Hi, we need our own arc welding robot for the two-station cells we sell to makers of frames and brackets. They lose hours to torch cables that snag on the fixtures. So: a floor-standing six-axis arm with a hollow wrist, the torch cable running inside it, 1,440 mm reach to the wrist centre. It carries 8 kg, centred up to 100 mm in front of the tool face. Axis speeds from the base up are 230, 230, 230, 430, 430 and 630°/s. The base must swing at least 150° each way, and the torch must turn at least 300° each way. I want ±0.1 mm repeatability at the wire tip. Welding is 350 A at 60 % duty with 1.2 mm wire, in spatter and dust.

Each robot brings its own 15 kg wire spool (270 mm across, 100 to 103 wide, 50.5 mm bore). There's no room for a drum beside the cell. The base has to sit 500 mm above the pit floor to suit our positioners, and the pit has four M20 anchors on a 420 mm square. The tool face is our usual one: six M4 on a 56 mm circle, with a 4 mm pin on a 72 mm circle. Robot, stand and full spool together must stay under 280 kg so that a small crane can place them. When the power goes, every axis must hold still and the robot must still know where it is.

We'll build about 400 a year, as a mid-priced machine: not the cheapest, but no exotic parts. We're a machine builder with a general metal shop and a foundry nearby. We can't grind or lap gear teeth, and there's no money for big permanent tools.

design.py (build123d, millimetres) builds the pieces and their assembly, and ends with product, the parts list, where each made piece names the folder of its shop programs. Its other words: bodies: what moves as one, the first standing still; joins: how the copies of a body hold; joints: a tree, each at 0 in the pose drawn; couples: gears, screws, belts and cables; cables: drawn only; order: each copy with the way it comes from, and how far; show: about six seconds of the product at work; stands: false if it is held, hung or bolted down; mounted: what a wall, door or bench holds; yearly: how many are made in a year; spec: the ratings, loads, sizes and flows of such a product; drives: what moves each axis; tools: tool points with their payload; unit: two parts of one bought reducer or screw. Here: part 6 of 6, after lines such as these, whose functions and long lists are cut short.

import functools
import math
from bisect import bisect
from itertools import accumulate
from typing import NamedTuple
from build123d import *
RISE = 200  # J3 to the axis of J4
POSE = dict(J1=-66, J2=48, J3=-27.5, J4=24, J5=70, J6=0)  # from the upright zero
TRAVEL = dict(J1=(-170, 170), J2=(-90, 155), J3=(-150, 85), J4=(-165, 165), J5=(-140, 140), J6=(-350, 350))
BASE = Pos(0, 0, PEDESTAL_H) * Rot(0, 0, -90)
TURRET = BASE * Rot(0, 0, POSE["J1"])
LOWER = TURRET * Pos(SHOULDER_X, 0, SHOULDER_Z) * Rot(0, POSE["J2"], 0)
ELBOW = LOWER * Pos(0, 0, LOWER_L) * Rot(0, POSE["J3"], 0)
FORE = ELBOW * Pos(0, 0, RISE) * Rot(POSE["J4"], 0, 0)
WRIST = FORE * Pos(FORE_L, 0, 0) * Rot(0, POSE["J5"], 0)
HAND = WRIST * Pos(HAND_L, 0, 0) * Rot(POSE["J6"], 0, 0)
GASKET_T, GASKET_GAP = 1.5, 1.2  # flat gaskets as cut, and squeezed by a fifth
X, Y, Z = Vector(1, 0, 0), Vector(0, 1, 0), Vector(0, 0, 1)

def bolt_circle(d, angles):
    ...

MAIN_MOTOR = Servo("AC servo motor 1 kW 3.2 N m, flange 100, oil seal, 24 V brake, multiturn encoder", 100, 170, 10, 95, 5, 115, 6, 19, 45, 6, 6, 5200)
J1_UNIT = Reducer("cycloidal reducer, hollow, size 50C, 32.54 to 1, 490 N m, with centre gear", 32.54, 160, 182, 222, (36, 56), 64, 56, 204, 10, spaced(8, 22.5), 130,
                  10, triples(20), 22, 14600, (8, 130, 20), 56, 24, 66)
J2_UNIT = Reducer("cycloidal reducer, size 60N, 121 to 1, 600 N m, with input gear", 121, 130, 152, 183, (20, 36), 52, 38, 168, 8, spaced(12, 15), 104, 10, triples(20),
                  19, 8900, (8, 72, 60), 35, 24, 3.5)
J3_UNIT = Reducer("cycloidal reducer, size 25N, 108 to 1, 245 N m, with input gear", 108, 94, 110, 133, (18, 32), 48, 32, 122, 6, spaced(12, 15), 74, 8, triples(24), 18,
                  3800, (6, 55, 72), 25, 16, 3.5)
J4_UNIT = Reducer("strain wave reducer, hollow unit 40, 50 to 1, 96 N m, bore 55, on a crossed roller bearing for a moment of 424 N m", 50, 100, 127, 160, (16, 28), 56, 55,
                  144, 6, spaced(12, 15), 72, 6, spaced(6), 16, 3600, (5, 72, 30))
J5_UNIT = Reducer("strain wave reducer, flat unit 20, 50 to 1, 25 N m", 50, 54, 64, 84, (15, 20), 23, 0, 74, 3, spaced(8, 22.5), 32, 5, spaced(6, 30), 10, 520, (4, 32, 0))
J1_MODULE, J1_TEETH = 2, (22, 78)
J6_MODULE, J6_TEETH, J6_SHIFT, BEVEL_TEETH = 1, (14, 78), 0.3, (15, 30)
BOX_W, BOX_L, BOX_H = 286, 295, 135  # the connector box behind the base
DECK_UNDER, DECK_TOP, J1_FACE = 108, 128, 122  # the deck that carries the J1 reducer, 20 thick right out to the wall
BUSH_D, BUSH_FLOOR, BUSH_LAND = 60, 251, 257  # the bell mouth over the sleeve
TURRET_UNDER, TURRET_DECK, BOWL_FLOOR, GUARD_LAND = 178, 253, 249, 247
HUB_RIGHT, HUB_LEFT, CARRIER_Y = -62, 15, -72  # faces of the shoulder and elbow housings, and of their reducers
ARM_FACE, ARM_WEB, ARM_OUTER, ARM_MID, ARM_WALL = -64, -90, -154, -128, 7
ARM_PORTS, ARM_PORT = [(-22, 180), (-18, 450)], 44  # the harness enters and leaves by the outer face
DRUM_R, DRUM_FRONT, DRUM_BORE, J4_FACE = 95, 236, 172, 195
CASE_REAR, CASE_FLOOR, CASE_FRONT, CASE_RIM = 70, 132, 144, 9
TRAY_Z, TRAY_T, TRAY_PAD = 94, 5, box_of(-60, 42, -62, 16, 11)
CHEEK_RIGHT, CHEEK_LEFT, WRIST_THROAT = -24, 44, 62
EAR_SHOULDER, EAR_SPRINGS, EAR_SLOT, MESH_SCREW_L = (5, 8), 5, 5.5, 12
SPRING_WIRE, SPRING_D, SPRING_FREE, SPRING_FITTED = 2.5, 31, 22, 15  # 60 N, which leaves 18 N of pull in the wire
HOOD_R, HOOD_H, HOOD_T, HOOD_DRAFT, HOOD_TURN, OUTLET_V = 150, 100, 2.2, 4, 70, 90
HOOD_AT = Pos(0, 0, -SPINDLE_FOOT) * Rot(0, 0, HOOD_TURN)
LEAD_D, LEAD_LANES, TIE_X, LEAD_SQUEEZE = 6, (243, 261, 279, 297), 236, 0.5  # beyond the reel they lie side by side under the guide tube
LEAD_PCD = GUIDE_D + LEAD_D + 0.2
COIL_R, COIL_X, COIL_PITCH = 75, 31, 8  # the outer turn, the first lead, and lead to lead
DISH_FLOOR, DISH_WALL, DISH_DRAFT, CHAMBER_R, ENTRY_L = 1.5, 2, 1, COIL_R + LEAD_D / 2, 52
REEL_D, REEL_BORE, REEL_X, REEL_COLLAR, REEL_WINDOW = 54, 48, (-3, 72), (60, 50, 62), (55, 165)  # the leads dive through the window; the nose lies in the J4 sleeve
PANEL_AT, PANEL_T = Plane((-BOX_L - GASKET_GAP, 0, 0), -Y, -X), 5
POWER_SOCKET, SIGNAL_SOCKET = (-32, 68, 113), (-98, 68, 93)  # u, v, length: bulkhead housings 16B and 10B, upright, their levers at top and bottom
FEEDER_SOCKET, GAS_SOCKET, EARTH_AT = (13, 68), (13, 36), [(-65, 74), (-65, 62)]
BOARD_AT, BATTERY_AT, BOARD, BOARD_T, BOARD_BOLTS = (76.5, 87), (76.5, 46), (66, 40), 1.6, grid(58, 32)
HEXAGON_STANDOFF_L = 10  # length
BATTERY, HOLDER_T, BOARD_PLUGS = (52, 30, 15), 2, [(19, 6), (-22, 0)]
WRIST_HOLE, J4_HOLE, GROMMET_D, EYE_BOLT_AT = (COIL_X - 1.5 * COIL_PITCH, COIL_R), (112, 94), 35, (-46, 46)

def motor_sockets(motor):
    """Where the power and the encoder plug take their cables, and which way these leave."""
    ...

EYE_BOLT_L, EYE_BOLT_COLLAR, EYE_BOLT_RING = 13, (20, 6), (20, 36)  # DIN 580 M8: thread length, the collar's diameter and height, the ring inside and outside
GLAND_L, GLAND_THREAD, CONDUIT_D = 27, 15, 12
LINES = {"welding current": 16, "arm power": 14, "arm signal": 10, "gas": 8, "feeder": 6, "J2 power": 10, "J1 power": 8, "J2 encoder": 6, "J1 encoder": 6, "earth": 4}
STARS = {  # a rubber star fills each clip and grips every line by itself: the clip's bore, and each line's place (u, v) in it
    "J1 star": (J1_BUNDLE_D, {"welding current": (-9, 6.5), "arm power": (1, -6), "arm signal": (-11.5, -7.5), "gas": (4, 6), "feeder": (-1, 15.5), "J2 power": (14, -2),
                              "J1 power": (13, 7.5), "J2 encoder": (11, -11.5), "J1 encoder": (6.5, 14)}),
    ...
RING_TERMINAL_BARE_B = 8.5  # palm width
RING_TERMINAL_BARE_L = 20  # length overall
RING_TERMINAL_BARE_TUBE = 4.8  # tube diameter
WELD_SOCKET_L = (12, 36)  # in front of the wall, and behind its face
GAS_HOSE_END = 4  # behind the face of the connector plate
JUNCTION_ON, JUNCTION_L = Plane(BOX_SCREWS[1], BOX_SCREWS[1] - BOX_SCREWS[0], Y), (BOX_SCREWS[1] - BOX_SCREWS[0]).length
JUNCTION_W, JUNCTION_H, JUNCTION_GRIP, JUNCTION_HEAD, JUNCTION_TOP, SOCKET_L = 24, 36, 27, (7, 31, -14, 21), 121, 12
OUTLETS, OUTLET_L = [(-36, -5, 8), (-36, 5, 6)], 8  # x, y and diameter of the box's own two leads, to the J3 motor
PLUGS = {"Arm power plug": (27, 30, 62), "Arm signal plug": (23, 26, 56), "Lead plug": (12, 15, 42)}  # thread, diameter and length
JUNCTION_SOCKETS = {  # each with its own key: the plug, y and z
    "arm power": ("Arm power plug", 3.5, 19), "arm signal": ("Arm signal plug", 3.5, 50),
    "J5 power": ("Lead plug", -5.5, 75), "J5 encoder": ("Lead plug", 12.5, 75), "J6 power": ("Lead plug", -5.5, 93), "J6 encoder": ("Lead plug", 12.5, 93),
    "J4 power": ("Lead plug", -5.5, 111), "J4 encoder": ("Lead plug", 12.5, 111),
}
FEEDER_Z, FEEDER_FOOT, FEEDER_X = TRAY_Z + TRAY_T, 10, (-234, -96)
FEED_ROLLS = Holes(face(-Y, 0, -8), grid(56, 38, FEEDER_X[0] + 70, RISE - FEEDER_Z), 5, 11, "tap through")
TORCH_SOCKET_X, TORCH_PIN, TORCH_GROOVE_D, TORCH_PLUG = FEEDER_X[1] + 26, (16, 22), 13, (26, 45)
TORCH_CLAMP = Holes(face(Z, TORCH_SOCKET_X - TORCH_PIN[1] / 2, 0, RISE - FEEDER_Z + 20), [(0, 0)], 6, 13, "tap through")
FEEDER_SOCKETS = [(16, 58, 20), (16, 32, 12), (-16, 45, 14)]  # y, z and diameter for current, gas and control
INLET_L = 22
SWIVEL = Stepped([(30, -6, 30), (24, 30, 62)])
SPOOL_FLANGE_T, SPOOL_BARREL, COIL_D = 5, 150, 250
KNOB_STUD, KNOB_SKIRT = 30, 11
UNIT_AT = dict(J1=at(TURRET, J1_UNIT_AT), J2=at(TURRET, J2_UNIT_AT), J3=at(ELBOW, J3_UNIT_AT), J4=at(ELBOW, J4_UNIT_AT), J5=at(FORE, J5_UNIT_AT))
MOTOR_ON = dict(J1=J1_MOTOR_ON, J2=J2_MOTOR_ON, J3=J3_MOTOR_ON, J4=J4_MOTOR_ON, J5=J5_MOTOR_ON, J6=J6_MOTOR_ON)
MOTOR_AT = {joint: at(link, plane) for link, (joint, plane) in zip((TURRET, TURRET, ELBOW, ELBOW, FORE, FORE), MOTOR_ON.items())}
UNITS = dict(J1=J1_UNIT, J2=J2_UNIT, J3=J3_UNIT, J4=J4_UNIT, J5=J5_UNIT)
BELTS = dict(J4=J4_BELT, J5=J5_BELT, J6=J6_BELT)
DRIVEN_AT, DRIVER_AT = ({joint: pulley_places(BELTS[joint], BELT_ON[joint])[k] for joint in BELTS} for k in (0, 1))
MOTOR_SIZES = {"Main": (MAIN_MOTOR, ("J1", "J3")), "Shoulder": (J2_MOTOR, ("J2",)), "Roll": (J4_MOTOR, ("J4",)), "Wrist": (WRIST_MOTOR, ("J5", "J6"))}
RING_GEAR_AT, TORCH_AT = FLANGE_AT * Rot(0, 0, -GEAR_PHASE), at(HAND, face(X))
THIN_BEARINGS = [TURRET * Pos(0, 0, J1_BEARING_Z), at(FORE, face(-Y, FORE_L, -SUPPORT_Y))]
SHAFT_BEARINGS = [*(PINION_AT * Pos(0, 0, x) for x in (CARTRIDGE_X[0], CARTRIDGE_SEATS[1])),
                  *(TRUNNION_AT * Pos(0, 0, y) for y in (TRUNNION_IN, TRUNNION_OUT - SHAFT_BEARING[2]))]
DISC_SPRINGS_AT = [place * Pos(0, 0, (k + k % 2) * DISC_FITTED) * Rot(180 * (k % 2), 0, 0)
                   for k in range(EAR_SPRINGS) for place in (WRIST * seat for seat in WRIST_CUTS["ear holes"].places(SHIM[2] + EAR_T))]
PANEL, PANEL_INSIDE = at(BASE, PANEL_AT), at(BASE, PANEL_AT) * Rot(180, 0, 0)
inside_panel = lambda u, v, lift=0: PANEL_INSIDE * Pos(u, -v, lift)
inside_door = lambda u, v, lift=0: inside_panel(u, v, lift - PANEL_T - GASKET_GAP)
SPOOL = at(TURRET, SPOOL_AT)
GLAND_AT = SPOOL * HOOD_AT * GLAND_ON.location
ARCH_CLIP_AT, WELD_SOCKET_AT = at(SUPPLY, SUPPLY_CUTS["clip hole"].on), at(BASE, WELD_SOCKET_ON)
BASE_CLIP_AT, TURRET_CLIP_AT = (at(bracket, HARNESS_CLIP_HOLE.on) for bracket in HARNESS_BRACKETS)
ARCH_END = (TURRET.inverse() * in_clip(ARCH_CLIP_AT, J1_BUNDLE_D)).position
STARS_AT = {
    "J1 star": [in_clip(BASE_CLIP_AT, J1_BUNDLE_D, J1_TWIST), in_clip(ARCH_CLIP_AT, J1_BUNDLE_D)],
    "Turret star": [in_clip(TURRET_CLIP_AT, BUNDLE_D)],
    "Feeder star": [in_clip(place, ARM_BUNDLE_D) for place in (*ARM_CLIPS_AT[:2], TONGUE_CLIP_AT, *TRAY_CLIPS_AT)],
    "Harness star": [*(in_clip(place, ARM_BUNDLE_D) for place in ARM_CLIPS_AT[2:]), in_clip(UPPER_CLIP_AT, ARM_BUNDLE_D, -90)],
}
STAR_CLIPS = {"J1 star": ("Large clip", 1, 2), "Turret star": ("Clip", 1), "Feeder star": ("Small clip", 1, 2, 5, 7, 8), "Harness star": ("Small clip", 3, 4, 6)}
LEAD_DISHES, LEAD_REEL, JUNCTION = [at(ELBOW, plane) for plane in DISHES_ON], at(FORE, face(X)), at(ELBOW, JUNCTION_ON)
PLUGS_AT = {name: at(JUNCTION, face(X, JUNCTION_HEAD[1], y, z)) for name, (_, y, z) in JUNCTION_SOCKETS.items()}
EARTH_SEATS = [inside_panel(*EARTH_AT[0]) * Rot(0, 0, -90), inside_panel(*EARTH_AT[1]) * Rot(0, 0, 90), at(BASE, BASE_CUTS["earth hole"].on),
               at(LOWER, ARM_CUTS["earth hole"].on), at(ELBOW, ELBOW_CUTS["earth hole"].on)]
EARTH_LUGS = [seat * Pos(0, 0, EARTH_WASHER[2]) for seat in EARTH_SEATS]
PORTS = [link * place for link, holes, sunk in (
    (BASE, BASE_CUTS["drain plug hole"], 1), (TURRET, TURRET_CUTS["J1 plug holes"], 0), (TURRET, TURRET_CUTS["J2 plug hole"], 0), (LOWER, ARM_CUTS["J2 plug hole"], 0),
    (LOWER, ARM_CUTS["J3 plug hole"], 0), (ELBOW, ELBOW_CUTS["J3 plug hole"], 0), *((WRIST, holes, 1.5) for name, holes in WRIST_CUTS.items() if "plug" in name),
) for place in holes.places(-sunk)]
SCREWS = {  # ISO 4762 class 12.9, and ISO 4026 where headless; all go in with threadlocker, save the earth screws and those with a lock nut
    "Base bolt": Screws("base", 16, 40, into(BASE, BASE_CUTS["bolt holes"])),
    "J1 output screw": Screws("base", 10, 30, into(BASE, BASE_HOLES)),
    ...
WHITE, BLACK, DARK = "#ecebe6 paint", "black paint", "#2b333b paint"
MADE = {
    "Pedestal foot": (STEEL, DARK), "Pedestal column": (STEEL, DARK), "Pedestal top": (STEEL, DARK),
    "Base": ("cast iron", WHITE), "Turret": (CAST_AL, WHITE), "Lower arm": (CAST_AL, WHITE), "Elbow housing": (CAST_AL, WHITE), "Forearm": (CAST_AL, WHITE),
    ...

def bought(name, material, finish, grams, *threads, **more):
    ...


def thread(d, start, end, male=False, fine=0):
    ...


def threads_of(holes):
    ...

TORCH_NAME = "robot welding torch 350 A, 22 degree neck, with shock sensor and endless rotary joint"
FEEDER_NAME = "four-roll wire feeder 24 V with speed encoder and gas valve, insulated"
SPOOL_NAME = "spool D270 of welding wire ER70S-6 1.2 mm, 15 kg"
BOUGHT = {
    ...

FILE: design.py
    "Earth lug": bought("bare ring terminal 4 mm2, M5", "copper, tinned", "tin", 1.5),
    "Earth washer": bought("serrated contact washer DIN 6798 A 5.3", "spring steel", "zinc steel", 0.3),  # its teeth are left off
    "Grommet": bought("push-in cable bush, hole 35, bore 28, for 5 mm plate", "rubber", "black rubber", 4),
    "Guide grommet": bought("push-in cable bush for a 35 mm tube, for 3 mm plate", "rubber", "black rubber", 4),
    "Guide bush": bought("push-in end bush for tube 35 x 1.5, TPU", "TPU", "black rubber", 3),
    "Power socket": bought("heavy-duty connector size 16B, 40 contacts, 500 V 16 A, keyed", "aluminium", "grey paint", 260),
    "Signal socket": bought("heavy-duty connector size 10B, 42 contacts, 250 V 10 A, keyed", "aluminium", "grey paint", 210),
    "Welding socket": bought("welding current panel socket 35-70, 400 A, insulated", "brass and plastic", "black plastic", 130),
    "Feeder socket": bought("circular flange socket M23, 9 contacts, 8 A, keyed", "brass and plastic", "nickel", 45),
    "Gas coupling": bought("bulkhead quick coupling M12, push-in for 8 mm hose", "brass", "brass", 45, thread(12, (0, 0, 0), (0, 0, -16), True)),
    "Battery pack": bought("encoder battery pack 3.6 V 5.2 Ah, two primary lithium cells AA, fused, with plug", "plastic", "blue plastic", 42),
    "Battery holder": bought("spring clip for a pack of two AA cells", "PA6", "black plastic", 5),
    "Junction box": bought("potted junction box with keyed sockets M27, M23 and six M12, and two motor leads, supplied with the made-up arm harness", "plastic",
                           "black plastic", 380, *(thread(PLUGS[plug][0], (JUNCTION_HEAD[1], y, z), (JUNCTION_HEAD[1] + SOCKET_L, y, z), True, 1)
                                                   for plug, y, z in JUNCTION_SOCKETS.values())),
    **{name: bought(f"circular cable plug M{PLUGS[name][0]}, keyed, {rating}", "brass and plastic", "black plastic", grams,
                    thread(PLUGS[name][0], (0, 0, 2), (0, 0, SOCKET_L), fine=1))
       for name, rating, grams in (("Arm power plug", "26 contacts, 400 V 8 A", 120), ("Arm signal plug", "19 contacts, 100 V 8 A", 85),
                                   ("Lead plug", "6 contacts, 630 V 8 A", 20))},
    **{name: bought(f"slit cable star for a {d} mm clip and {len(lanes)} lines, nbr", "rubber", "black rubber", 0.008 * d * d, flexible=True) for name, (d, lanes) in STARS.items()},
    "Eye bolt": bought("eye bolt DIN580 M8, 140 kg, steel C15E, zinc-plated", "forged steel C15E", "zinc steel", 47, thread(8, (0, 0, 0), (0, 0, -EYE_BOLT_L), True)),
    "Eye bolt nut": {"bought": "ISO4032 M8"}, "Drum nut": {"bought": "ISO10511 M4"}, "Reel nut": {"bought": "ISO10511 M4"},
    "Torch plug": bought("power pin 16 mm of a torch cable, 350 A, with its insulating sleeve", "brass and plastic", "black plastic", 120),
    "Wire feeder": bought(FEEDER_NAME, "aluminium and plastic", "black plastic", 3800, *threads_of(FEED_ROLLS), *threads_of(TORCH_CLAMP)),
    "Feed roll": bought(FEEDER_NAME, "steel", "bright steel", 90),
    "Shock sensor": bought(TORCH_NAME, "aluminium", BLACK, 750), "Torch body": bought(TORCH_NAME, "brass and plastic", "black plastic", 600),
    "Torch neck": bought(TORCH_NAME, "copper and stainless steel", "#6b6f78 paint", 260), "Gas nozzle": bought(TORCH_NAME, "copper", "copper", 80),
    "Contact tip": bought(TORCH_NAME, "copper", "copper", 45),
    "Torch swivel": bought(TORCH_NAME, "brass and plastic", "black plastic", 180),
    "Wire spool": bought(SPOOL_NAME, "PS", "white plastic", 520), "Spool core": bought(SPOOL_NAME, "PS", "grey plastic", 230),
    "Wire coil": bought(SPOOL_NAME, "steel", "copper", 15000),
    "Brake washer": bought("friction washer 24.5 x 62 x 2.5, felt", "felt", "grey felt", 2),
    "Brake spring": bought(f"compression spring {SPRING_WIRE} x {SPRING_D}, free length {SPRING_FREE}, 8.6 N/mm, ground ends", "spring steel", "zinc steel", 13),
    "Spool knob": bought("spool knob 72 with spring pocket and self-locking stud M12", "PA6", "black plastic", 90, thread(12, (0, 0, 0), (0, 0, -KNOB_STUD), True)),
    **{name: {"bought": f"ISO{4026 if screws.headless else 4762} M{screws.d}x{screws.length}", "finish": "zinc steel" if "cover" in name else "blackened steel"}
       for name, screws in SCREWS.items()},
}


def one(*names):
    return [name if name[-1].isdigit() and "-" in name[-3:] else f"{name}-1" for name in names]


def copies(name, count=0):
    return [f"{name}-{k + 1}" for k in range(count or len(SCREWS[name].places))]


def motor_copies(joint):
    """The standing parts of a joint's motor, and its rotor."""
    size, k = next((size, joints.index(joint) + 1) for size, (_, joints) in MOTOR_SIZES.items() if joint in joints)
    return [*(f"{size} motor {part}-{k}" for part in ("stator", "housing", "brake", "encoder")), f"{size} motor bearing-{2 * k - 1}",
            f"{size} motor bearing-{2 * k}"], f"{size} motor rotor-{k}"


def case_copies(joint):
    return [*one(f"{joint} reducer case", f"{joint} reducer seal"), *copies(f"{joint} reducer bearing", 2)]


def carrier_copies(joint):
    return [f"{joint} reducer carrier-1", *copies(f"{joint} reducer disc", 2), *copies(f"{joint} reducer crank", 3)]


def rings(name, k=1):
    return [f"{name} outer ring-{k}", f"{name} inner ring-{k}"]


def clip(name, *numbers):
    return [f"{name} {part}-{k}" for k in numbers for part in ("band", "liner")]


def numbered(name, *numbers):
    return [f"{name}-{k}" for k in numbers]


ARM_CLIP_COPIES, TRAY_CLIP_COPIES = clip("Small clip", 1, 2, 3, 4), clip("Small clip", 5, 7, 8)
STATOR, ROTOR = ({joint: motor_copies(joint)[k] for joint in POSE} for k in (0, 1))
BODIES = {
    "base": [*one("Base", "J1 face O-ring", "J1 dowel", "Stop bar", "Grease plug"), *carrier_copies("J1")],
    "turret": [*one("Turret", "J1 seal", "Thin bearing outer ring", "J1 O-ring", "J2 O-ring", "Main motor O-ring", "Shoulder motor O-ring", "Harness bracket-2",
                    "Stop post", "Harness bush", "Supply bracket", "J1 star-2", "Turret star", "Shoulder guard", "Spool bracket", "Spool cover", "Conduit gland",
                    "Spool spindle", "Brake washer", "Brake plate", "Brake spring", "Spool knob"), *copies("Spool cover washer", 3), *copies("Spool cover nut", 3),
               *clip("Large clip", 2), *clip("Clip", 1), *numbered("Grease plug", 2, 3), *case_copies("J1"), *case_copies("J2"), *STATOR["J1"], *STATOR["J2"]],
    "lower arm": [*one("Lower arm", "Shoulder cover", "Elbow cover", "Shoulder ring", "Elbow ring", "J2 dowel", "J3 dowel", "J2 face O-ring", "J3 face O-ring",
                       "Earth washer-4", "Earth lug-4"), *ARM_CLIP_COPIES, *copies("Feeder star", 2), *copies("Harness star", 2), *numbered("Grease plug", 4, 5),
                  *carrier_copies("J2"), *carrier_copies("J3")],
    "elbow": [*one("Elbow housing", "J3 O-ring", "Main motor O-ring-2", "Grease plug-6", "Elbow guard", "Junction box", "J4 reducer case", "J4 belt", "J4 clamp plate",
                   "Case gasket", "Case cover", "Case lid", "Feeder tray", "Tongue spacer", "Wire feeder", "Torch plug", "Eye bolt", "Eye bolt nut", "Drum stand",
                   "Arm power plug", "Arm signal plug", "Harness star-3", "Earth washer-5", "Earth lug-5"), *TRAY_CLIP_COPIES, *clip("Small clip", 6),
              *numbered("Feeder star", 3, 4, 5), *copies("Lead plug", 6), *copies("Lead dish", 4), *copies("Drum nut", 3),
              *copies("Grommet", 2), *copies("Feed roll", 4), *copies("Feeder nut", 2), *case_copies("J3"), *STATOR["J3"], *STATOR["J4"]],
    "forearm": [*one("Forearm", "J4 sleeve", "J4 V-ring", "J4 reducer output", "J4 dowel", "J5 reducer case", "J5 belt", "J6 belt", "Left cover", "Right cover",
                     "Thin bearing outer ring-2", "Motor cover", "Guide tube", "Guide grommet", "Guide spacer", "Guide clip nut", "Lead tie", "Lead reel", "Reel nut"),
                *clip("Clip", 2), *copies("Motor plate", 2), *copies("Plate washer", 6), *copies("Guide bush", 2), *copies("Side gasket", 2), *STATOR["J5"], *STATOR["J6"]],
    "wrist": [*one("Wrist housing", "J5 reducer output", "J5 dowel", "End cap", "Trunnion", "Thin bearing inner ring-2", "Pinion cartridge", "Bearing cup", "J6 seal",
                   "Gear seal", "Cross bearing outer ring", "Cup dowel", "J5 pilot pin", "Trunnion O-ring", "Bevel seal"), *copies("Cartridge shim", 2),
              *copies("Cartridge spring", len(DISC_SPRINGS_AT)), *copies("Cartridge screw", 2), *numbered("Grease plug", 7, 8, 9, 10), *copies("Shaft bearing outer ring", 4)],
    "swivel": one("Torch swivel"),
    "flange": one("Tool flange", "Ring gear", "Cable liner", "Cross bearing inner ring", "Tool pin", "Insulating flange", "Shock sensor", "Torch body", "Torch neck",
                  "Gas nozzle", "Contact tip"),
    "J1 input": one("J1 input gear", "Thin bearing inner ring"),
    "J1 rotor": one(ROTOR["J1"], "J1 pinion", "Pinion washer"),
    "J2 rotor": one(ROTOR["J2"], "J2 input gear"),
    "J3 rotor": one(ROTOR["J3"], "J3 input gear"),
    "J4 input": one("J4 wave generator", "J4 pulley"),
    "J4 rotor": one(ROTOR["J4"], "J4 motor pulley"),
    "J5 input": one("J5 wave generator", "J5 pulley"),
    "J5 rotor": one(ROTOR["J5"], "J5 motor pulley"),
    "J6 pinion": one("J6 pinion", "Bevel key", "Bevel gear", "Shaft bearing inner ring-1", "Shaft bearing inner ring-2"),
    "J6 input": one("Bevel pinion", "J6 pulley", "Shaft bearing inner ring-3", "Shaft bearing inner ring-4"),
    "J6 rotor": one(ROTOR["J6"], "J6 motor pulley"),
    "spool": one("Wire spool", "Spool core", "Wire coil"),
}
for screw, screws in SCREWS.items():
    BODIES[screws.body] += copies(screw)


def way(place, vector=Z):
    return [round(v, 6) for v in (place * Pos(Vector(vector))).position - place.position]


def point(place, vector=(0, 0, 0)):
    return [round(v, 4) for v in (place * Pos(Vector(vector))).position]


def hinge(name, on, moves, place, axis=Z, **more):
    limits = {"range": [limit - POSE[name] for limit in TRAVEL[name]]} if name in TRAVEL else {}
    return {"name": name, "type": "hinge", "on": on, "moves": moves, "at": point(place), "axis": way(place, axis), **limits, **more}


def put(names, place=BASE, vector=Z, travel=60):
    return {"put": one(*names), "from": way(place, vector), "travel": travel}


def path(names, place, *moves):
    return {"put": one(*names), "path": [way(place, move) for move in moves]}


def drive(*names, lead=10):
    return [{"put": copies(name), "from": way(SCREWS[name].places[0]), "travel": SCREWS[name].length + lead} for name in names]


def built_aside(name, steps, place, vector, travel):
    return [{"group": name, "steps": steps}, {"put": [f"@{name}"], "from": way(place, vector), "travel": travel}]


def first(*names):
    return {"put": one(*names)}


def whole_motor(joint):
    return [*STATOR[joint], ROTOR[joint]]


def sealed_reducer(joint, travel, *bench_steps):
    steps = [first(*case_copies(joint), *carrier_copies(joint), f"{joint} input gear"), *bench_steps, put([f"{joint} O-ring"], UNIT_AT[joint], Z, 80),
             put([f"{joint} face O-ring"], UNIT_AT[joint], -Z, 10)]
    return [*built_aside(f"{joint} reducer", steps, UNIT_AT[joint], -Z, travel), *drive(f"{joint} case screw")]


def earthed(place, *numbers):
    return [put(numbered("Earth washer", *numbers), place, Z, 20), put(numbered("Earth lug", *numbers), place, Z, 20)]


def starred(name, *numbers):
    """The lines are laid into a star, and this into its clip, before the clip's screw is driven."""
    return [put([f"{name}-{k}"], STARS_AT[name][k - 1], Z, 25) for k in numbers]


def belt_on(joint):
    """An endless belt: it is slipped over the pulleys while the motor is slack; the motor is then drawn back with a spring balance, and its screws are tightened."""
    return {"put": [f"{joint} belt-1"], "in_place": "wound"}


def wrist_drive(joint, k):
    out = -Z
    steps = [first(*whole_motor(joint)), put([f"Motor plate-{k}"], MOTOR_AT[joint], out, 30), *drive(f"{joint} motor screw"),
             put([f"{joint} motor pulley"], MOTOR_AT[joint], out, 30), *drive(f"{joint} shaft screw")]
    return [put([f"{joint} pulley"], MOTOR_AT[joint], out, 30), *drive(f"{joint} pulley screw"), *built_aside(f"{joint} motor", steps, MOTOR_AT[joint], out, 150),
            put(copies("Plate washer", 3 * k)[-3:], MOTOR_AT[joint], out, 30), belt_on(joint), *drive(f"{joint} plate screw")]


ORDER = [
    first("Pedestal foot"), put(["Pedestal column"]), put(["Pedestal top"]),
    *built_aside("base", [
        first("Base"), put(["J1 dowel"]), put(["Grease plug-1"], PORTS[0], Z, 20),
        # the bearing is pressed onto the centre gear on the bench, with an anvil through the carrier's bore
        *built_aside("turret", [first("Turret"), put(["J1 seal"], BASE, -Z, 90), put(["Stop post"], BASE, -Z),
                                *sealed_reducer("J1", 80, put(rings("Thin bearing"), BASE, Z, 20))], BASE, Z, 80),
        *drive("J1 output screw"), put(["Sleeve O-ring"], BASE, -Z, 120), put(["J1 sleeve"], BASE, -Z, 280), *drive("J1 sleeve screw"),
        put(["Welding socket"], WELD_SOCKET_AT, Z, 45), *drive("Welding socket screw"),
        # the lines go up through the sleeve one by one, the largest plug first; their inserts wait in the connector box for its plate
        {"group": "base bracket", "steps": [first("Harness bracket"), put(clip("Large clip", 1), BASE_CLIP_AT, Z, 20), *starred("J1 star", 1), *drive("Base clip screw")]},
        {"put": ["@base bracket"], "path": [way(BASE, move) for move in (-Z * 6, X * 30, -Z * 120)]},
        *drive("Base bracket screw"), *earthed(EARTH_SEATS[2], 3), *drive("Base earth screw"),
    ], BASE, Z, 60),
    put(copies("Base dowel", 2)), *drive("Base bolt"), put(["Stop bar"], BASE, -X), *drive("J1 stop screw"), put(["Plate gasket"], PANEL),
    *built_aside("connector plate", [
        first("Connector plate"), put(["Power socket", "Signal socket", "Feeder socket", "Gas coupling"], PANEL), *drive("Socket screw", "Feeder socket screw"),
        put(["Coupling nut"], PANEL_INSIDE), *earthed(PANEL_INSIDE, 1, 2), *drive("Earth screw"),
    ], PANEL, Z, 60),
    *drive("Plate screw"), put(["Door gasket"], PANEL),
    *built_aside("battery door", [
        first("Battery door"), put(["Battery holder", *copies("Standoff", 4)], PANEL_INSIDE), *drive("Standoff screw", "Holder screw"),
        put(["Battery board", "Battery pack"], PANEL_INSIDE), *drive("Board screw"),
    ], PANEL, Z, 60),
    *drive("Door screw"), put(["Main motor O-ring-1"], BASE, Z, 20),
    *built_aside("J1 motor", [first(*whole_motor("J1")), put(["J1 pinion"], BASE, -Z), put(["Pinion washer"], BASE, -Z), *drive("J1 pinion screw")], BASE, Z, 90),
    *drive("J1 motor screw"), put(["Grease plug-2", "Harness bush"], BASE, Z, 30), put(["Shoulder guard"], BASE, Z, 40), *drive("Shoulder guard screw"),
    put(["Harness bracket-2"], BASE, Z, 20), *drive("Turret bracket screw"), put(clip("Clip", 1), TURRET_CLIP_AT, Z, 20), *starred("Turret star", 1),
    *drive("Turret clip screw"), put(["Supply bracket"], BASE, Z, 20), *drive("Supply bracket screw"),
    put(clip("Large clip", 2), ARCH_CLIP_AT, Z, 20), *starred("J1 star", 2), *drive("Arch clip screw"),
    *sealed_reducer("J2", 100), put(["Shoulder motor O-ring"], TURRET, Y, 20), put(whole_motor("J2"), TURRET, Y, 90), *drive("J2 motor screw", "J2 gear screw"),
    put(["Grease plug-3"], TURRET, Y, 20), *built_aside("lower arm", [first("Lower arm"), put(["J2 dowel", "J3 dowel"], LOWER, Y, 20)], LOWER, -Y, 60),
    put(["Shoulder ring"], LOWER, -Y, 80), *drive("J2 output screw"),
    *built_aside("elbow", [
        first("Elbow housing"), *sealed_reducer("J3", 100), put(["Main motor O-ring-2"], ELBOW, Y, 20), put(whole_motor("J3"), ELBOW, Y, 90),
        *drive("J3 motor screw", "J3 gear screw"), put(["Grease plug-6"], ELBOW, Z, 20),
        put(["J4 reducer case", "J4 reducer output", "J4 wave generator"], ELBOW, X, 120), *drive("J4 case screw"), put(["J4 pulley"], ELBOW, -X, 90),
        *drive("J4 pulley screw"), put(["J4 clamp plate"], ELBOW, -X, 90),
        *built_aside("J4 motor", [first(*whole_motor("J4")), put(["J4 motor pulley"], ELBOW, -X, 30), *drive("J4 shaft screw")], ELBOW, X, 60),
        belt_on("J4"), *drive("J4 motor screw"),
    ], ELBOW, Y, 60),
    put(["Elbow ring"], LOWER, -Y, 80), *drive("J3 output screw"), put(numbered("Grease plug", 4, 5), LOWER, -Y, 80), *earthed(EARTH_SEATS[3], 4), *drive("Arm earth screw"),
    put(["J4 sleeve"], FORE, X, 190), *built_aside("forearm", [first("Forearm"), put(["J4 dowel"], FORE, -X, 20)], FORE, X, 70), *drive("J4 output screw"),
    put(["J4 V-ring", "Case gasket"], ELBOW, -X, 20), put(["Case cover", "Case lid"], ELBOW, -X, 20), *drive("Case cover screw"),
    *built_aside("wrist", [
        first("Wrist housing"), put(["Gear seal", "Cup dowel", *copies("Cartridge shim", 2)], WRIST, X, 40), put(["J5 dowel"], WRIST, Y, 20),
        *built_aside("pinion", [first("Pinion cartridge"), put(rings("Shaft bearing", 1), WRIST, -X, 20), put(rings("Shaft bearing", 2), WRIST, X, 20),
                                put(["J6 pinion"], WRIST, X, 85), put(["Bevel key"], WRIST, Y, 15)], WRIST, X, 110),
        *(put(numbered("Cartridge spring", 2 * k + 1, 2 * k + 2), WRIST, X, 30) for k in range(EAR_SPRINGS)), put(copies("Cartridge screw", 2), WRIST, X, 40),
        *built_aside("flange", [
            first("Bearing cup"), put(["J6 seal"], WRIST, -X, 30), put(rings("Cross bearing"), WRIST, -X, 30), put(["Tool flange"], WRIST, X, 30),
            *built_aside("ring gear", [first("Ring gear"), put(["Cable liner"], WRIST, X, 35)], WRIST, -X, 30), *drive("Ring gear screw"),
        ], WRIST, X, 50),
        *drive("Cup screw"),
        # the flange is turned by hand while the mesh screws close the play to 0.02 at its tightest place
        *(put([name], place, Z, 20) for name, place in zip(copies("Mesh screw"), SCREWS["Mesh screw"].places)),
        *(put([f"Grease plug-{k}"], PORTS[k - 1], Z, 20) for k in (7, 8, 9, 10)),
    ], FORE, X, 160),
    *built_aside("J5 reducer", [first("J5 reducer case", "J5 reducer output", "J5 wave generator"), put(["J5 pilot pin"], FORE, -Y, 20)], FORE, Y, 60),
    *drive("J5 case screw", "J5 output screw"),
    path(["End cap"], WRIST, Y * 12, -X * 90), path(["Bevel gear"], WRIST, -X * 14, -Y * 80), *drive("Bevel screw"),
    *built_aside("trunnion", [first("Trunnion"), put(rings("Thin bearing", 2), FORE, Y, 30), put(["Trunnion O-ring"], FORE, Y, 15),
                              put(["Bevel seal"], FORE, -Y, 25),
                              *built_aside("bevel pinion", [first("Bevel pinion"), put(rings("Shaft bearing", 3), FORE, -Y, 40)], FORE, Y, 50),
                              put(rings("Shaft bearing", 4), FORE, -Y, 20)], FORE, -Y, 50),
    *drive("Trunnion screw"), *wrist_drive("J5", 1), *wrist_drive("J6", 2),
    *earthed(EARTH_SEATS[4], 5), *drive("Elbow earth screw"),
    {"group": "tray", "steps": [first("Feeder tray"), put(copies("Grommet", 2), ELBOW, Z, 20)]},
    {"put": ["@tray"], "path": [way(ELBOW, move) for move in (Z * 2, -X * 240)]}, *drive("Tray screw"),
    put(["Lead reel"], FORE, -X, 80), put(["Guide tube"], FORE, -X, 440), *drive("Reel screw"), put(["Reel nut"], FORE, -Y, 10), {"put": ["Lead tie-1"], "in_place": "tied"},
    {"group": "motor cover", "steps": [first("Motor cover"), put(["Guide grommet"], FORE, X, 20), put(["Guide spacer"], FORE, Z, 20), put(clip("Clip", 2), FORE, Z, 20),
                                       *drive("Guide clip screw"), put(["Guide clip nut"], FORE, -Z, 20)]},
    {"put": ["@motor cover"], "path": [way(FORE, move) for move in (X * 105, -Z * 110)]}, *drive("Motor cover screw"),
    put(["Guide bush-1"], FORE, -X, 20), put(["Guide bush-2"], FORE, X, 20),
    put(["Side gasket-1"], FORE, Y, 30), put(["Left cover"], FORE, Y, 30), put(["Side gasket-2"], FORE, -Y, 30), put(["Right cover"], FORE, -Y, 30),
    *drive("Left cover screw", "Right cover screw"), put(["Elbow guard", "Junction box"], ELBOW, Y, 40), *drive("Elbow guard screw", "Junction screw"),
    # with J4 at its zero, each dish is slid over the reel, and its lead is wound into it and pressed into its entry
    *[path([dish], ELBOW, -X * 55, Z * 120) for dish in copies("Lead dish", 4)], path(["Drum stand"], ELBOW, -X * 15, Z * 120), *drive("Drum screw"),
    *[path([nut], ELBOW, X * 8, out) for nut, out in zip(copies("Drum nut", 3), (-Y * 140, -Y * 40, Z * 40))], *drive("Drum foot screw"),
    # the arm harness goes through the lower arm's ports with its plugs on; only then are the arm's covers and all clips shut
    put(["Shoulder cover", "Elbow cover", *ARM_CLIP_COPIES], LOWER, -Y, 30), *starred("Feeder star", 1, 2), *starred("Harness star", 1, 2),
    *drive("Hub cover screw", "Clip screw"), put(TRAY_CLIP_COPIES, ELBOW, Z, 20), *starred("Feeder star", 3, 4, 5), put(["Tongue spacer"], ELBOW, Z, 40),
    put(clip("Small clip", 6), ELBOW, Z, 20), *starred("Harness star", 3), *drive("Tray clip screw", "Tongue screw"),
    put(["Arm power plug", "Arm signal plug", *copies("Lead plug", 6)], JUNCTION, X, 12), put(["Eye bolt"], ELBOW, Z, 20), put(["Eye bolt nut"], ELBOW, -Z, 15),
    put(["Wire feeder", *copies("Feed roll", 4)], ELBOW, Z, 120), *drive("Feeder bolt", "Feed roll screw"), put(copies("Feeder nut", 2), ELBOW, -Z, 30),
    path(["Torch plug"], FORE, X * 530, Z * 120), *drive("Torch plug screw"),
    put(["Tool pin"], HAND, X, 20), put(["Insulating flange"], HAND, X, 20), *drive("Insulator screw"),
    put(["Shock sensor", "Torch swivel", "Torch body", "Torch neck", "Gas nozzle", "Contact tip"], HAND, X, 30), *drive("Sensor screw", lead=130),
    *built_aside("spool holder", [first("Spool bracket"), put(["Spool cover"], SPOOL), put(["Spool spindle", *copies("Spool cover washer", 3)], SPOOL, Z, 120),
                                  *drive("Spindle screw", "Spool cover screw"), put(copies("Spool cover nut", 3), SPOOL, -Z, 20),
                                  put(["Conduit gland"], GLAND_AT, Z, 20)], SPOOL, Z, 40),
    *drive("Bracket screw"), put(BODIES["spool"], SPOOL, Z, 130), *(put([name], SPOOL) for name in ("Brake washer", "Brake plate", "Brake spring", "Spool knob")),
]

# ---------------------------------------------------------------- cables, their ways
LINKS = {"base": BASE, "turret": TURRET, "lower arm": LOWER, "elbow": ELBOW, "forearm": FORE, "wrist": WRIST, "swivel": HAND}
CABLE_BEND, WELD_BEND, TORCH_CABLE_D = 3.2, 49, 22  # diameters, and the radius that the welding cable takes
# All nine lines are robot cable and hose for 360 degrees of twist a metre. They are free from the star in the base, through the J1 sleeve and over an arch, to the
# star on the supply bracket: 0.71 m for 170 degrees.
ARCH_Z = 460
LOOP_OUT, LOOP_BEND = 205, 100  # the welding lines' loop at J3, 0.62 m long: how far it stands off the tray's tongue, and its radius; 66 with the elbow folded right back
ON_PLATE = {  # where each line starts on the connector plate
    "arm power": (POWER_SOCKET[0], 50), "J2 power": (POWER_SOCKET[0], 66), "J1 power": (POWER_SOCKET[0], 80), "arm signal": (SIGNAL_SOCKET[0], 50),
    "J2 encoder": (SIGNAL_SOCKET[0], 64), "J1 encoder": (SIGNAL_SOCKET[0], 76), "gas": GAS_SOCKET, "feeder": FEEDER_SOCKET,
}
CONDUIT_BOW, CONDUIT_BEND = [(100, 0), (450, 120), (550, 120)], 400  # the stiff conduit's slack bows it out from gland and feeder: along, outward, and the radius
COIL_IN, COIL_WRAP, DIVE, COIL_TURN = REEL_D / 2 + LEAD_D / 2, 780, 100, (30, 24)  # the inner turn; degrees of spiral and of dive; the bend into the sleeve, round and along


def run(link, d, *corners, bend=0):
    """A way on one link: straight from corner to corner, with a bend at each."""
    corners = [Vector(corner) for corner in corners]
    ways = [(b - a).normalized() for a, b in zip(corners, corners[1:])]
    stops = [(corners[0], ways[0])]
    for corner, before, after in zip(corners[1:], ways, ways[1:]):
        half, r = math.radians(before.get_angle(after)) / 2, bend or min(CABLE_BEND * d, WELD_BEND)
        crown = [(corner + (after - before).normalized() * r * (1 / math.cos(half) - 1), (before + after).normalized())] if half > 0.3 else []
        stops += [(corner - before * r * math.tan(half), before), *crown, (corner + after * r * math.tan(half), after)]
    return [[link, point(LINKS[link], spot), way(LINKS[link], heading)] for spot, heading in [*stops, (corners[-1], ways[-1])]]


def cable(d, *runs, finish="black rubber"):
    return {"d": d, "finish": finish, "through": [stop for stops in runs for stop in stops]}


def beside(offset, *corners):
    """The corners of a way that starts at an offset from the way through the given ones, and keeps alongside it."""
    corners = [Vector(corner) for corner in corners]
    ways, spots = [(b - a).normalized() for a, b in zip(corners, corners[1:])], [corners[0] + Vector(offset)]
    for corner, before, after in zip(corners[1:], ways, ways[1:] + ways[-1:]):
        spots.append(spots[-1] + before * ((corner - spots[-1]).dot(before + after) / before.dot(before + after)))
    return spots


def plug(joint, k, lead):
    """The last two corners of a motor's power (0) or encoder (1) lead."""
    motor = next(motor for motor, joints in MOTOR_SIZES.values() if joint in joints)
    spot, out = motor_sockets(motor)[k]
    return [(MOTOR_ON[joint].location * Pos(Vector(spot) + out * reach)).position for reach in (lead, 0)]


def local(link, place, vector=(0, 0, 0)):
    return (LINKS[link].inverse() * place * Pos(Vector(vector))).position


def lane(link, star, k, name=None):
    """Where a line passes through the kth star of a kind; without a line, the star's middle."""
    return local(link, STARS_AT[star][k], STARS[star][1][name] if name else (0, 0))


def under_arch(name, z):
    """The point at height z in a lane of the clip behind the arch."""
    x, y, _ = lane("turret", "J1 star", 1, name)
    return Vector(x, y, z)


def from_base(name, *corners):
    """From its socket through the clip under the deck, the J1 sleeve and the arch, and on over the turret."""
    d, end, held = LINES[name], ARCH_END, lane("base", "J1 star", 0, name)
    arch = beside(under_arch(name, end.Z) - end, end + Z * 12, (end.X, end.Y, ARCH_Z), (0, 0, ARCH_Z), (0, 0, BUSH_LAND + 60))[::-1]
    x, y, _ = arch[0].rotate(Axis.Z, POSE["J1"])
    if name in ON_PLATE:
        u, z = ON_PLATE[name]
        start = [((GAS_HOSE_END if name == "gas" else 14) - BOX_L - GASKET_GAP - PANEL_T, -u, z), (-262, -u, z), held - X * 32]
    else:
        tail, on = (local("base", WELD_SOCKET_AT, (0, 0, -WELD_SOCKET_L[1] - lead)) for lead in (0, 16))
        start = [tail, on, (tail.X, held.Y, held.Z)]
    return [*run("base", d, *start, (x, y, held.Z), (x, y, DECK_UNDER + 8)), *run("turret", d, *arch, bend=(arch[2] - arch[1]).length / 2 - 1),
            *run("turret", d, under_arch(name, end.Z), *corners)]


def to_shoulder(name, out):
    """On through the clip under the shoulder, into the loop that lets J2 swing."""
    x, _, z = lane("turret", "Turret star", 0, name)
    corner = under_arch(name, z)
    return from_base(name, corner, (x, corner.Y, z), (x, x - out, z), (x + 75, x - out, z - 8))

def to_feeder(name, k, lead):
    """Through both clips on the lower arm, in a loop outside the elbow to the tray's tongue, back along the tray, and round into the kth socket."""
    d, (x, y, _), (side, z, _), back = LINES[name], lane("lower arm", "Feeder star", 0, name), FEEDER_SOCKETS[k], FEEDER_X[0] - 12
    tongue, held, tray = lane("elbow", "Feeder star", 2), lane("elbow", "Feeder star", 2, name), lane("elbow", "Feeder star", 3, name)
    loop = beside(held - tongue, tongue - Y * 20, tongue - Y * LOOP_OUT, tongue + Vector(-110, -LOOP_OUT, -60))[::-1]
    return [*run("lower arm", d, (x + 45, y - 62, 70), (x, y, 215), (x, y, 425), (x, y - 95, 520), bend=LOOP_BEND), *run("elbow", d, *loop, bend=LOOP_BEND),
            *run("elbow", d, held, (held.X, tray.Y, tray.Z), (back - lead, tray.Y, tray.Z), (back - lead, side, FEEDER_Z + z), (back, side, FEEDER_Z + z))]


def to_elbow(name, start, *corners):
    """Out of the lower arm through its upper clip, in a loop outside the elbow to the tray's tongue, across between drum and belt case, and down past the tray."""
    arm, clip, d = lane("lower arm", "Harness star", 1), lane("elbow", "Harness star", 2), LINES[name]
    out, held = lane("lower arm", "Harness star", 1, name) - arm, lane("elbow", "Harness star", 2, name) - clip
    loop = beside(held, clip, clip - Y * 75, clip + Vector(30, -75, -45))[:0:-1]
    across = beside(held, clip, clip + Y * 24, (48, -70, clip.Z), (48, -20, clip.Z - 17), (48, 0, clip.Z - 17))[1:-1]
    return run("lower arm", d, *start, *beside(out, arm, arm + Z * 32, arm + Vector(28, -16, 62))[1:]) + run("elbow", d, *loop, *across, *corners)


def through_arm(name):
    """Through the lower clip, and from port to port inside the lower arm."""
    x, y, z = lane("lower arm", "Harness star", 0, name)
    (_, low), (_, high) = ARM_PORTS
    return (x + 40, y - 22, z - 65), (x, y, z - 28), (x, y, low - 30), (x, ARM_MID, low + 26), (x, ARM_MID, high - 31), (x, y, high + 25)


def from_plug(name, lead):
    """The first two corners of a line that is plugged into the junction box."""
    return [local("elbow", PLUGS_AT[name], (0, 0, PLUGS[JUNCTION_SOCKETS[name][0]][2] + reach)) for reach in (0, lead)]


def coil_spot(x, r, angle):
    return Vector(x, *bolt_circle(2 * r, [angle])[0])


def on_curve(link, curve, steps):
    return [[link, point(LINKS[link], curve(s)), way(LINKS[link], (curve(s + 1e-4) - curve(s - 1e-4)).normalized())] for s in steps]


def to_wrist_motor(joint, k, n, lead, under):
    """The nth lead of the wrist: up through the tray and the drum's entry, round its chamber into the reel, along the guide tube through the tie, and up to its plug."""
    x, r, (round_, along) = COIL_X - n * COIL_PITCH, LEAD_PCD / 2, COIL_TURN
    start, inner, row = COIL_WRAP % 360, LEAD_LANES[n] - math.degrees(round_ / r), WRIST_HOLE[0] + (1.5 - n) * (LEAD_D + 0.6)
    coil = lambda s: coil_spot(x, COIL_IN + (COIL_R - COIL_IN) * abs(1 - s) ** 1.5, s * (COIL_WRAP + POSE["J4"])) + Z * RISE
    dive = lambda angle: coil_spot(x, r + (COIL_IN - r) * math.cos(min((angle - start) / DIVE, 1) * math.pi / 2) ** 2, angle)
    bend = lambda s: coil_spot(x + along * (1 - math.cos(s * math.pi / 2)), r, inner + math.degrees(round_ / r) * math.sin(s * math.pi / 2))
    corner, end = plug(joint, k, under)
    return cable(LEAD_D, run("elbow", LEAD_D, *from_plug(f"{joint} {('power', 'encoder')[k]}", lead), (row, COIL_R, 78 - 5 * n), (row, COIL_R, TRAY_Z + 16),
                             (x, COIL_R + LEAD_SQUEEZE / 2, RISE - ENTRY_L - 6), (x, COIL_R + LEAD_SQUEEZE / 2, RISE - 20)),
                 on_curve("elbow", coil, [i / 20 for i in range(14)]), on_curve("forearm", lambda s: local("forearm", ELBOW, coil(s)), [i / 20 for i in range(14, 20)]),
                 on_curve("forearm", dive, [start + (inner - start) * i / 5 for i in range(5)]), on_curve("forearm", bend, [i / 4 for i in range(5)]),
                 run("forearm", LEAD_D, coil_spot(J4_FACE, r, LEAD_LANES[n]), coil_spot(TIE_X + 16, r, LEAD_LANES[n]), (300, corner.Y, corner.Z), corner, end))


def to_elbow_motor(k):
    """From the junction box along the motor to the side of an angled plug."""
    (reach, _, height), _ = motor_sockets(MAIN_MOTOR)[k]
    start, end = JUNCTION_ON.from_local_coords((*OUTLETS[k][:2], JUNCTION_H + OUTLET_L)), local("elbow", MOTOR_AT["J3"], (reach - 6, -0.1 * MAIN_MOTOR.square, height))
    return start, (start.X, end.Y, start.Z), end


def through_tray(du, dv, rise):
    x, y = J4_HOLE
    return (x + du, y + dv, 66), (x + du, y + dv, TRAY_Z + rise)


def in_box(u, v, lift):
    return local("base", inside_panel(u, v, lift))


def board_plug(k, lift):
    return local("base", inside_door(BOARD_AT[0] + BOARD_PLUGS[k][0], BOARD_AT[1] - BOARD_PLUGS[k][1], HEXAGON_STANDOFF_L + BOARD_T + lift))


def from_lug(link, k, lead=16):
    """The first two corners of an earth wire."""
    return [local(link, EARTH_LUGS[k], (RING_TERMINAL_BARE_L - RING_TERMINAL_BARE_B / 2 - 0.5 + reach, 0, RING_TERMINAL_BARE_TUBE / 2)) for reach in (0, lead)]


EARTH = "#9ab52b plastic"
BATTERY_LEAD = [*(local("base", inside_door(*BATTERY_AT, lift)) for lift in (HOLDER_T + BATTERY[2], 42)), board_plug(0, 42 - HEXAGON_STANDOFF_L - BOARD_T), board_plug(0, 0)]
ARM_EARTH_X, ARM_EARTH_Y, _ = lane("lower arm", "Harness star", 1, "earth")
outlet = lambda reach, out=0: local("turret", GLAND_AT, (0, 0, reach)) - X * out
inlet = lambda reach, out=0: (FEEDER_X[0] - INLET_L - reach, 0, RISE + out)
J1_PLUG = plug("J1", 0, -6)[0] - Z * 0.1 * MAIN_MOTOR.square  # an angled plug, entered from below
# Supply and drivers: the cabinet (3 x 400 V, behind a 16 A breaker) holds a 4 kVA transformer to 3 x 230 V, six servo drives on its 320 V link, and a fused
# 24 V 5 A supply that feeds the six brakes alone, 3.1 A in all. The welding source has its own mains, and its own driver and supply for the feeder.
#   power socket, 16 A a contact, from the cabinet:
#     J1 power, 4 x 1.5 + 2 x 0.5 mm2: J1 motor 5.5 A, 16 A peak, and its brake, 24 V 0.6 A
#     J2 power, 4 x 2.5 + 2 x 0.5 mm2, two contacts a phase: J2 motor 11 A, 30 A peak for 3 s, and its brake, 24 V 0.9 A
#     arm power, 4 x 1.5 + 12 x 0.5 + 8 x 0.25 mm2, through the junction box, J3 on two contacts a phase: J3 (5.5 A, 16 A peak), J4 (2.6 A, 8 A), J5 and J6 (1.4 A, 4 A), brakes 24 V 0.6, 0.4 and twice 0.3 A
#     earth: 4 mm2 to the connector plate and on to the base, and from the elbow to the lower arm; each motor's earth core takes the link that it is bolted to
#   signal socket, from the cabinet: 5 V 0.15 A and RS-485 for each encoder from its drive, 3.6 V from the battery board to keep their turns:
#     J1 encoder, J2 encoder, and arm signal through the junction box for J3 to J6
#   feeder socket, 8 A a contact, from the welding source's wire feed board, 24 V 10 A:
#     feeder lead: wire motor 5 A on a PWM driver, and its speed encoder, 5 V; gas valve 0.3 A; the shock sensor's contact, whose two cores go on inside the
#     torch cable, and which the source's robot interface hands on to the cabinet
#   welding socket, on the standing base, where the source's lead lies still: 350 A at 60 % duty and 14 to 36 V through 70 mm2 (355 A continuous), up the J1
#     sleeve with the other lines, to the feeder and the torch cable; the work lead is the return
#   gas, 15 to 25 l/min: coupling, hose, the feeder's valve, torch cable, neck and nozzle; its ways inside feeder and torch are left out
# Stop circuit: the stop buttons of pendant, cabinet and stations open two contactors in the cabinet. They cut the drives and the
# brakes' 24 V, so that the springs apply all six brakes, and end the arc. The shock sensor's contact stops the drives.
CABLES = [
    *(cable(LINES[name], to_shoulder(name, 262), to_feeder(name, k, lead), finish=finish)
      for k, (name, lead, finish) in enumerate((("welding current", 70, "black rubber"), ("gas", 40, "#20242c rubber"), ("feeder", 26, "black rubber")))),
    cable(14, to_shoulder("arm power", 215), to_elbow("arm power", through_arm("arm power"), (47, 52, 130), *from_plug("arm power", 42)[::-1])),
    cable(10, to_shoulder("arm signal", 215), to_elbow("arm signal", through_arm("arm signal"), (48, 65, 143), *from_plug("arm signal", 40)[::-1])),
    cable(10, from_base("J2 power", under_arch("J2 power", 338), (-22, 26, 338), (36, 66, 338), (36, 110, 338), (25, 161, 345), *plug("J2", 0, 39))),
    cable(6, from_base("J2 encoder", under_arch("J2 encoder", 322), (-24, 28, 318), (34, 68, 310), (40, 211, 300), *plug("J2", 1, 34))),
    cable(8, from_base("J1 power", under_arch("J1 power", 300), (J1_PLUG.X, J1_PLUG.Y, 300), J1_PLUG)),
    cable(6, from_base("J1 encoder", under_arch("J1 encoder", 330), plug("J1", 1, 22)[0] - Z * 78, *plug("J1", 1, 22))),
    # the wire's conduit: one free arc of 2 m and 210 degrees, held only in the gland and in the feeder, which then pulls with 40 to 80 N
    cable(CONDUIT_D, run("turret", CONDUIT_D, outlet(-GLAND_THREAD), *(outlet(*spot) for spot in CONDUIT_BOW), bend=CONDUIT_BEND),
          run("elbow", CONDUIT_D, *(inlet(*spot) for spot in CONDUIT_BOW[::-1]), inlet(0), bend=CONDUIT_BEND)),
    # the coaxial torch cable, with current, gas and wire: it bows between the beams, which is its slack for J5
    cable(TORCH_CABLE_D, run("elbow", TORCH_CABLE_D, (TORCH_SOCKET_X + TORCH_PLUG[1], 0, RISE), (CASE_REAR, 0, RISE)),
          run("forearm", TORCH_CABLE_D, (J4_FACE, 0, 0), (438, 0, 0), (506, 0, 54), (540, 0, 54), bend=90),
          run("wrist", TORCH_CABLE_D, (WRIST_THROAT + 10, 0, 0), (WRIST_THROAT + 24, 0, 0)), run("swivel", TORCH_CABLE_D, (-20, 0, 0), (SWIVEL.outside[0][1], 0, 0))),
    cable(8, run("elbow", 8, *to_elbow_motor(0))), cable(6, run("elbow", 6, *to_elbow_motor(1))),
    cable(6, run("elbow", 6, *from_plug("J4 power", 22), *through_tray(0, -4, 28), (170, 87, TRAY_Z + 24), *plug("J4", 0, 27))),
    cable(6, run("elbow", 6, *from_plug("J4 encoder", 22), *through_tray(4, 4, 24), (170, 97, TRAY_Z + 16), *plug("J4", 1, 34))),
    to_wrist_motor("J5", 1, 0, 50, 25), to_wrist_motor("J5", 0, 1, 28, 32), to_wrist_motor("J6", 1, 2, 46, 32), to_wrist_motor("J6", 0, 3, 28, 25),
    *(cable(1.6, run("base", 1.6, *(corner + Y * side for corner in BATTERY_LEAD)), finish=finish) for side, finish in ((1.25, "red plastic"), (-1.25, "black plastic"))),
    cable(4, run("base", 4, board_plug(1, 0), board_plug(1, 30), in_box(20, 112, 42), in_box(SIGNAL_SOCKET[0], 112, 42),
                 in_box(SIGNAL_SOCKET[0], 92, 26), in_box(SIGNAL_SOCKET[0], 92, 9))),
    cable(4, run("base", 4, *from_lug("base", 0), in_box(EARTH_AT[0][0], 102, 32), in_box(POWER_SOCKET[0], 100, 32), in_box(POWER_SOCKET[0], 100, 9)), finish=EARTH),
    cable(4, run("base", 4, *from_lug("base", 1), in_box(EARTH_AT[1][0], 30, 34), in_box(-30, 14, 50), in_box(48, 14, 70),
                 (-120, -48, 60), *from_lug("base", 2, 22)[::-1]), finish=EARTH),
    cable(4, to_elbow("earth", [*from_lug("lower arm", 3, 7), (ARM_EARTH_X, -134, 540), (ARM_EARTH_X, -140, 461), (ARM_EARTH_X, ARM_EARTH_Y, 461)],
                      (60, 8, 130), (48, 28, 92), *from_lug("elbow", 4)[::-1]), finish=EARTH),
    # the welding wire, off the coil
    cable(1.2, run("turret", 1.2, local("turret", SPOOL * HOOD_AT, (*bolt_circle(COIL_D + 1.2, [105])[0], HOOD_H / 2)), outlet(-GLAND_THREAD - 6), outlet(-GLAND_THREAD + 4)),
          finish="copper"),
]

product = {
    "name": "Six-axis hollow-wrist arc welding robot",
    "yearly": 400,
    "pieces": {**{name: {"folder": name.lower().replace(" ", "_"), "material": material, "finish": finish} for name, (material, finish) in MADE.items()}, **BOUGHT},
    "bodies": BODIES,
    "joins": [
        ["Pedestal column-1", "Pedestal foot-1", "weld"], ["Pedestal column-1", "Pedestal top-1", "weld"],  # MAG fillets all round
        *[[dowel, "Pedestal top-1", "press"] for dowel in copies("Base dowel", 2)], ["Tool pin-1", "Tool flange-1", "press"],
        ["J1 seal-1", "Turret-1", "press"], ["J6 seal-1", "Bearing cup-1", "press"], ["End cap-1", "Wrist housing-1", "press"], ["Gear seal-1", "Wrist housing-1", "press"],
        *[[f"{joint} dowel-1", f"{link}-1", "press"] for joint, link in zip(UNITS, ("Base", "Lower arm", "Lower arm", "Forearm", "Wrist housing"))],
        ["Stop post-1", "Turret-1", "press"], ["Harness bush-1", "Turret-1", "press"], ["Lead tie-1", "Guide tube-1", "tie"],
        ["Guide tube-1", "Clip liner-2", "clamp"], ["Lead reel-1", "Guide tube-1", "clamp"],
        *[[f"{star}-{k + 1}", f"{name} liner-{n}", "clamp"] for star, (name, *numbers) in STAR_CLIPS.items() for k, n in enumerate(numbers)],
        *[[bush, "Guide tube-1", "press"] for bush in ("Guide grommet-1", *copies("Guide bush", 2))],
        ["Cup dowel-1", "Wrist housing-1", "press"], ["J5 pilot pin-1", "J5 reducer output-1", "press"], ["Bevel seal-1", "Trunnion-1", "press"],
        ["J4 V-ring-1", "J4 sleeve-1", "press"], ["Bevel key-1", "J6 pinion-1", "press"],
        ["Battery pack-1", "Battery holder-1", "clamp"],
        *[[f"{size} motor O-ring-{k}", f"{size} motor housing-{k}", "press"] for size, k in (("Main", 1), ("Main", 2), ("Shoulder", 1))],  # stretched onto the pilots
        ["Thin bearing inner ring-1", "J1 input gear-1", "press"], ["Thin bearing inner ring-2", "Trunnion-1", "press"],
        ["Thin bearing outer ring-1", "Turret-1", "glue"],  # anaerobic retaining compound
        ["Thin bearing outer ring-2", "Forearm-1", "glue"], ["J4 sleeve-1", "Forearm-1", "glue"],  # anaerobic retaining compound, as for the small bearings
        *[[f"Shaft bearing outer ring-{k}", "Pinion cartridge-1" if k < 3 else "Trunnion-1", "glue"] for k in (1, 2, 3, 4)],
        *[[f"Shaft bearing inner ring-{k}", "J6 pinion-1" if k < 3 else "Bevel pinion-1", "press"] for k in (1, 2, 3, 4)],
    ],
    "joints": [  # the ranges are the controller's limits; J1 alone has a hard stop behind them, which saves its harness
        hinge("J1", "base", "turret", TURRET * Pos(0, 0, TURRET_UNDER)),
        hinge("J2", "turret", "lower arm", LOWER * Pos(0, HUB_RIGHT, 0), Y),
        hinge("J3", "lower arm", "elbow", ELBOW * Pos(0, HUB_RIGHT, 0), Y),
        hinge("J4", "elbow", "forearm", FORE * Pos(J4_FACE, 0, 0), X),
        hinge("J5", "forearm", "wrist", WRIST, Y),
        hinge("J6", "wrist", "flange", HAND, X),
        hinge("swivel", "flange", "swivel", TORCH_AT * Pos(0, 0, SWIVEL.outside[1][1])),
        hinge("J1 input", "turret", "J1 input", THIN_BEARINGS[0]),
        hinge("J1 rotor", "turret", "J1 rotor", MOTOR_AT["J1"]),
        hinge("J2 rotor", "turret", "J2 rotor", MOTOR_AT["J2"]),
        hinge("J3 rotor", "elbow", "J3 rotor", MOTOR_AT["J3"]),
        hinge("J4 input", "elbow", "J4 input", DRIVEN_AT["J4"], -Z),
        hinge("J4 rotor", "elbow", "J4 rotor", MOTOR_AT["J4"]),
        hinge("J5 input", "forearm", "J5 input", UNIT_AT["J5"]),
        hinge("J5 rotor", "forearm", "J5 rotor", MOTOR_AT["J5"], -Z),
        hinge("J6 pinion", "wrist", "J6 pinion", SHAFT_BEARINGS[1]),
        hinge("J6 input", "wrist", "J6 input", SHAFT_BEARINGS[2]),
        hinge("J6 rotor", "forearm", "J6 rotor", MOTOR_AT["J6"], -Z),
        hinge("spool", "turret", "spool", SPOOL, holds_by=["Brake washer-1", "Spool core-1"]),
    ],
    "couples": [
        {"follows": "J1 input", "drive": "J1", "ratio": -J1_UNIT.ratio, "between": ["J1 input gear-1", "J1 reducer crank-1"], "unit": True},
        {"follows": "J1 rotor", "drive": "J1 input", "ratio": -J1_TEETH[1] / J1_TEETH[0], "between": ["J1 pinion-1", "J1 input gear-1"]},
        {"follows": "J2 rotor", "drive": "J2", "ratio": J2_UNIT.ratio, "between": ["J2 input gear-1", "J2 reducer crank-1"], "unit": True},
        {"follows": "J3 rotor", "drive": "J3", "ratio": -J3_UNIT.ratio, "between": ["J3 input gear-1", "J3 reducer crank-1"], "unit": True},
        {"follows": "J4 input", "drive": "J4", "ratio": -J4_UNIT.ratio, "between": ["J4 wave generator-1", "J4 reducer output-1"], "unit": True},
        {"follows": "J5 input", "drive": "J5", "ratio": -J5_UNIT.ratio, "between": ["J5 wave generator-1", "J5 reducer output-1"], "unit": True},
        {"follows": "J6 pinion", "drive": "J6", "ratio": -J6_TEETH[1] / J6_TEETH[0], "between": ["J6 pinion-1", "Ring gear-1"]},
        {"follows": "J6 input", "drive": "J6 pinion", "ratio": -BEVEL_TEETH[1] / BEVEL_TEETH[0], "between": ["Bevel pinion-1", "Bevel gear-1"]},
        *[{"follows": f"{joint} rotor", "drive": f"{joint} input", "between": [f"{joint} motor pulley-1", f"{joint} pulley-1"], "belt": f"{joint} belt-1"}
          for joint in BELTS],
    ],
    # rated and peak: the motor's torque times the ratio and efficiency, or the reducer's rating where that is less; the controller holds the peaks of J4 and J5
    # to what their output screws bear three times over, and that of J6 to what the bevel gears bear
    "drives": [{"joint": joint, "by": [STATOR[joint][0], ROTOR[joint]], "rated": rated, "peak": peak, "speed": speed, "brake": True,
                **({"with": "J5"} if joint == "J6" else {})}
               for joint, rated, peak, speed in (("J1", 290, 880, 230), ("J2", 600, 1500, 230), ("J3", 245, 612, 230), ("J4", 59, 96, 430), ("J5", 25, 48, 430),
                                                 ("J6", 17, 34, 630))],
    "tools": [{"on": "Tool flange-1", "at": point(HAND), "payload_kg": 8}],
    "cables": CABLES,
    "order": ORDER,
    "show": [
        {"move": {"J2": -22, "J3": -8, "J5": -15}, "seconds": 0.8},
        {"move": {"J1": 132, "J4": -48, "J6": -90, "swivel": 138}, "seconds": 1.4},
        {"move": {"J2": 0, "J3": 0, "J5": 0}, "seconds": 0.7},
        {"move": {"J1": 120, "J2": -7, "J3": 12, "J4": -24, "J5": -5, "J6": 270, "swivel": -246, "spool": 90}, "seconds": 2, "steady": True},
        {"move": {"J1": 60, "J2": -25, "J3": 0, "J5": -20, "J6": 100, "swivel": -76}, "seconds": 0.9},
        {"move": {"J1": 0, "J2": 0, "J3": 0, "J4": 0, "J5": 0, "J6": 0, "swivel": 0}, "seconds": 0.9},
    ],
    "stands": False,
    "mounted": ["Pedestal foot-1"],
    "spec": {"grams": 247000, "mates": [["Tool flange-1", "PCD 56"]]},
}
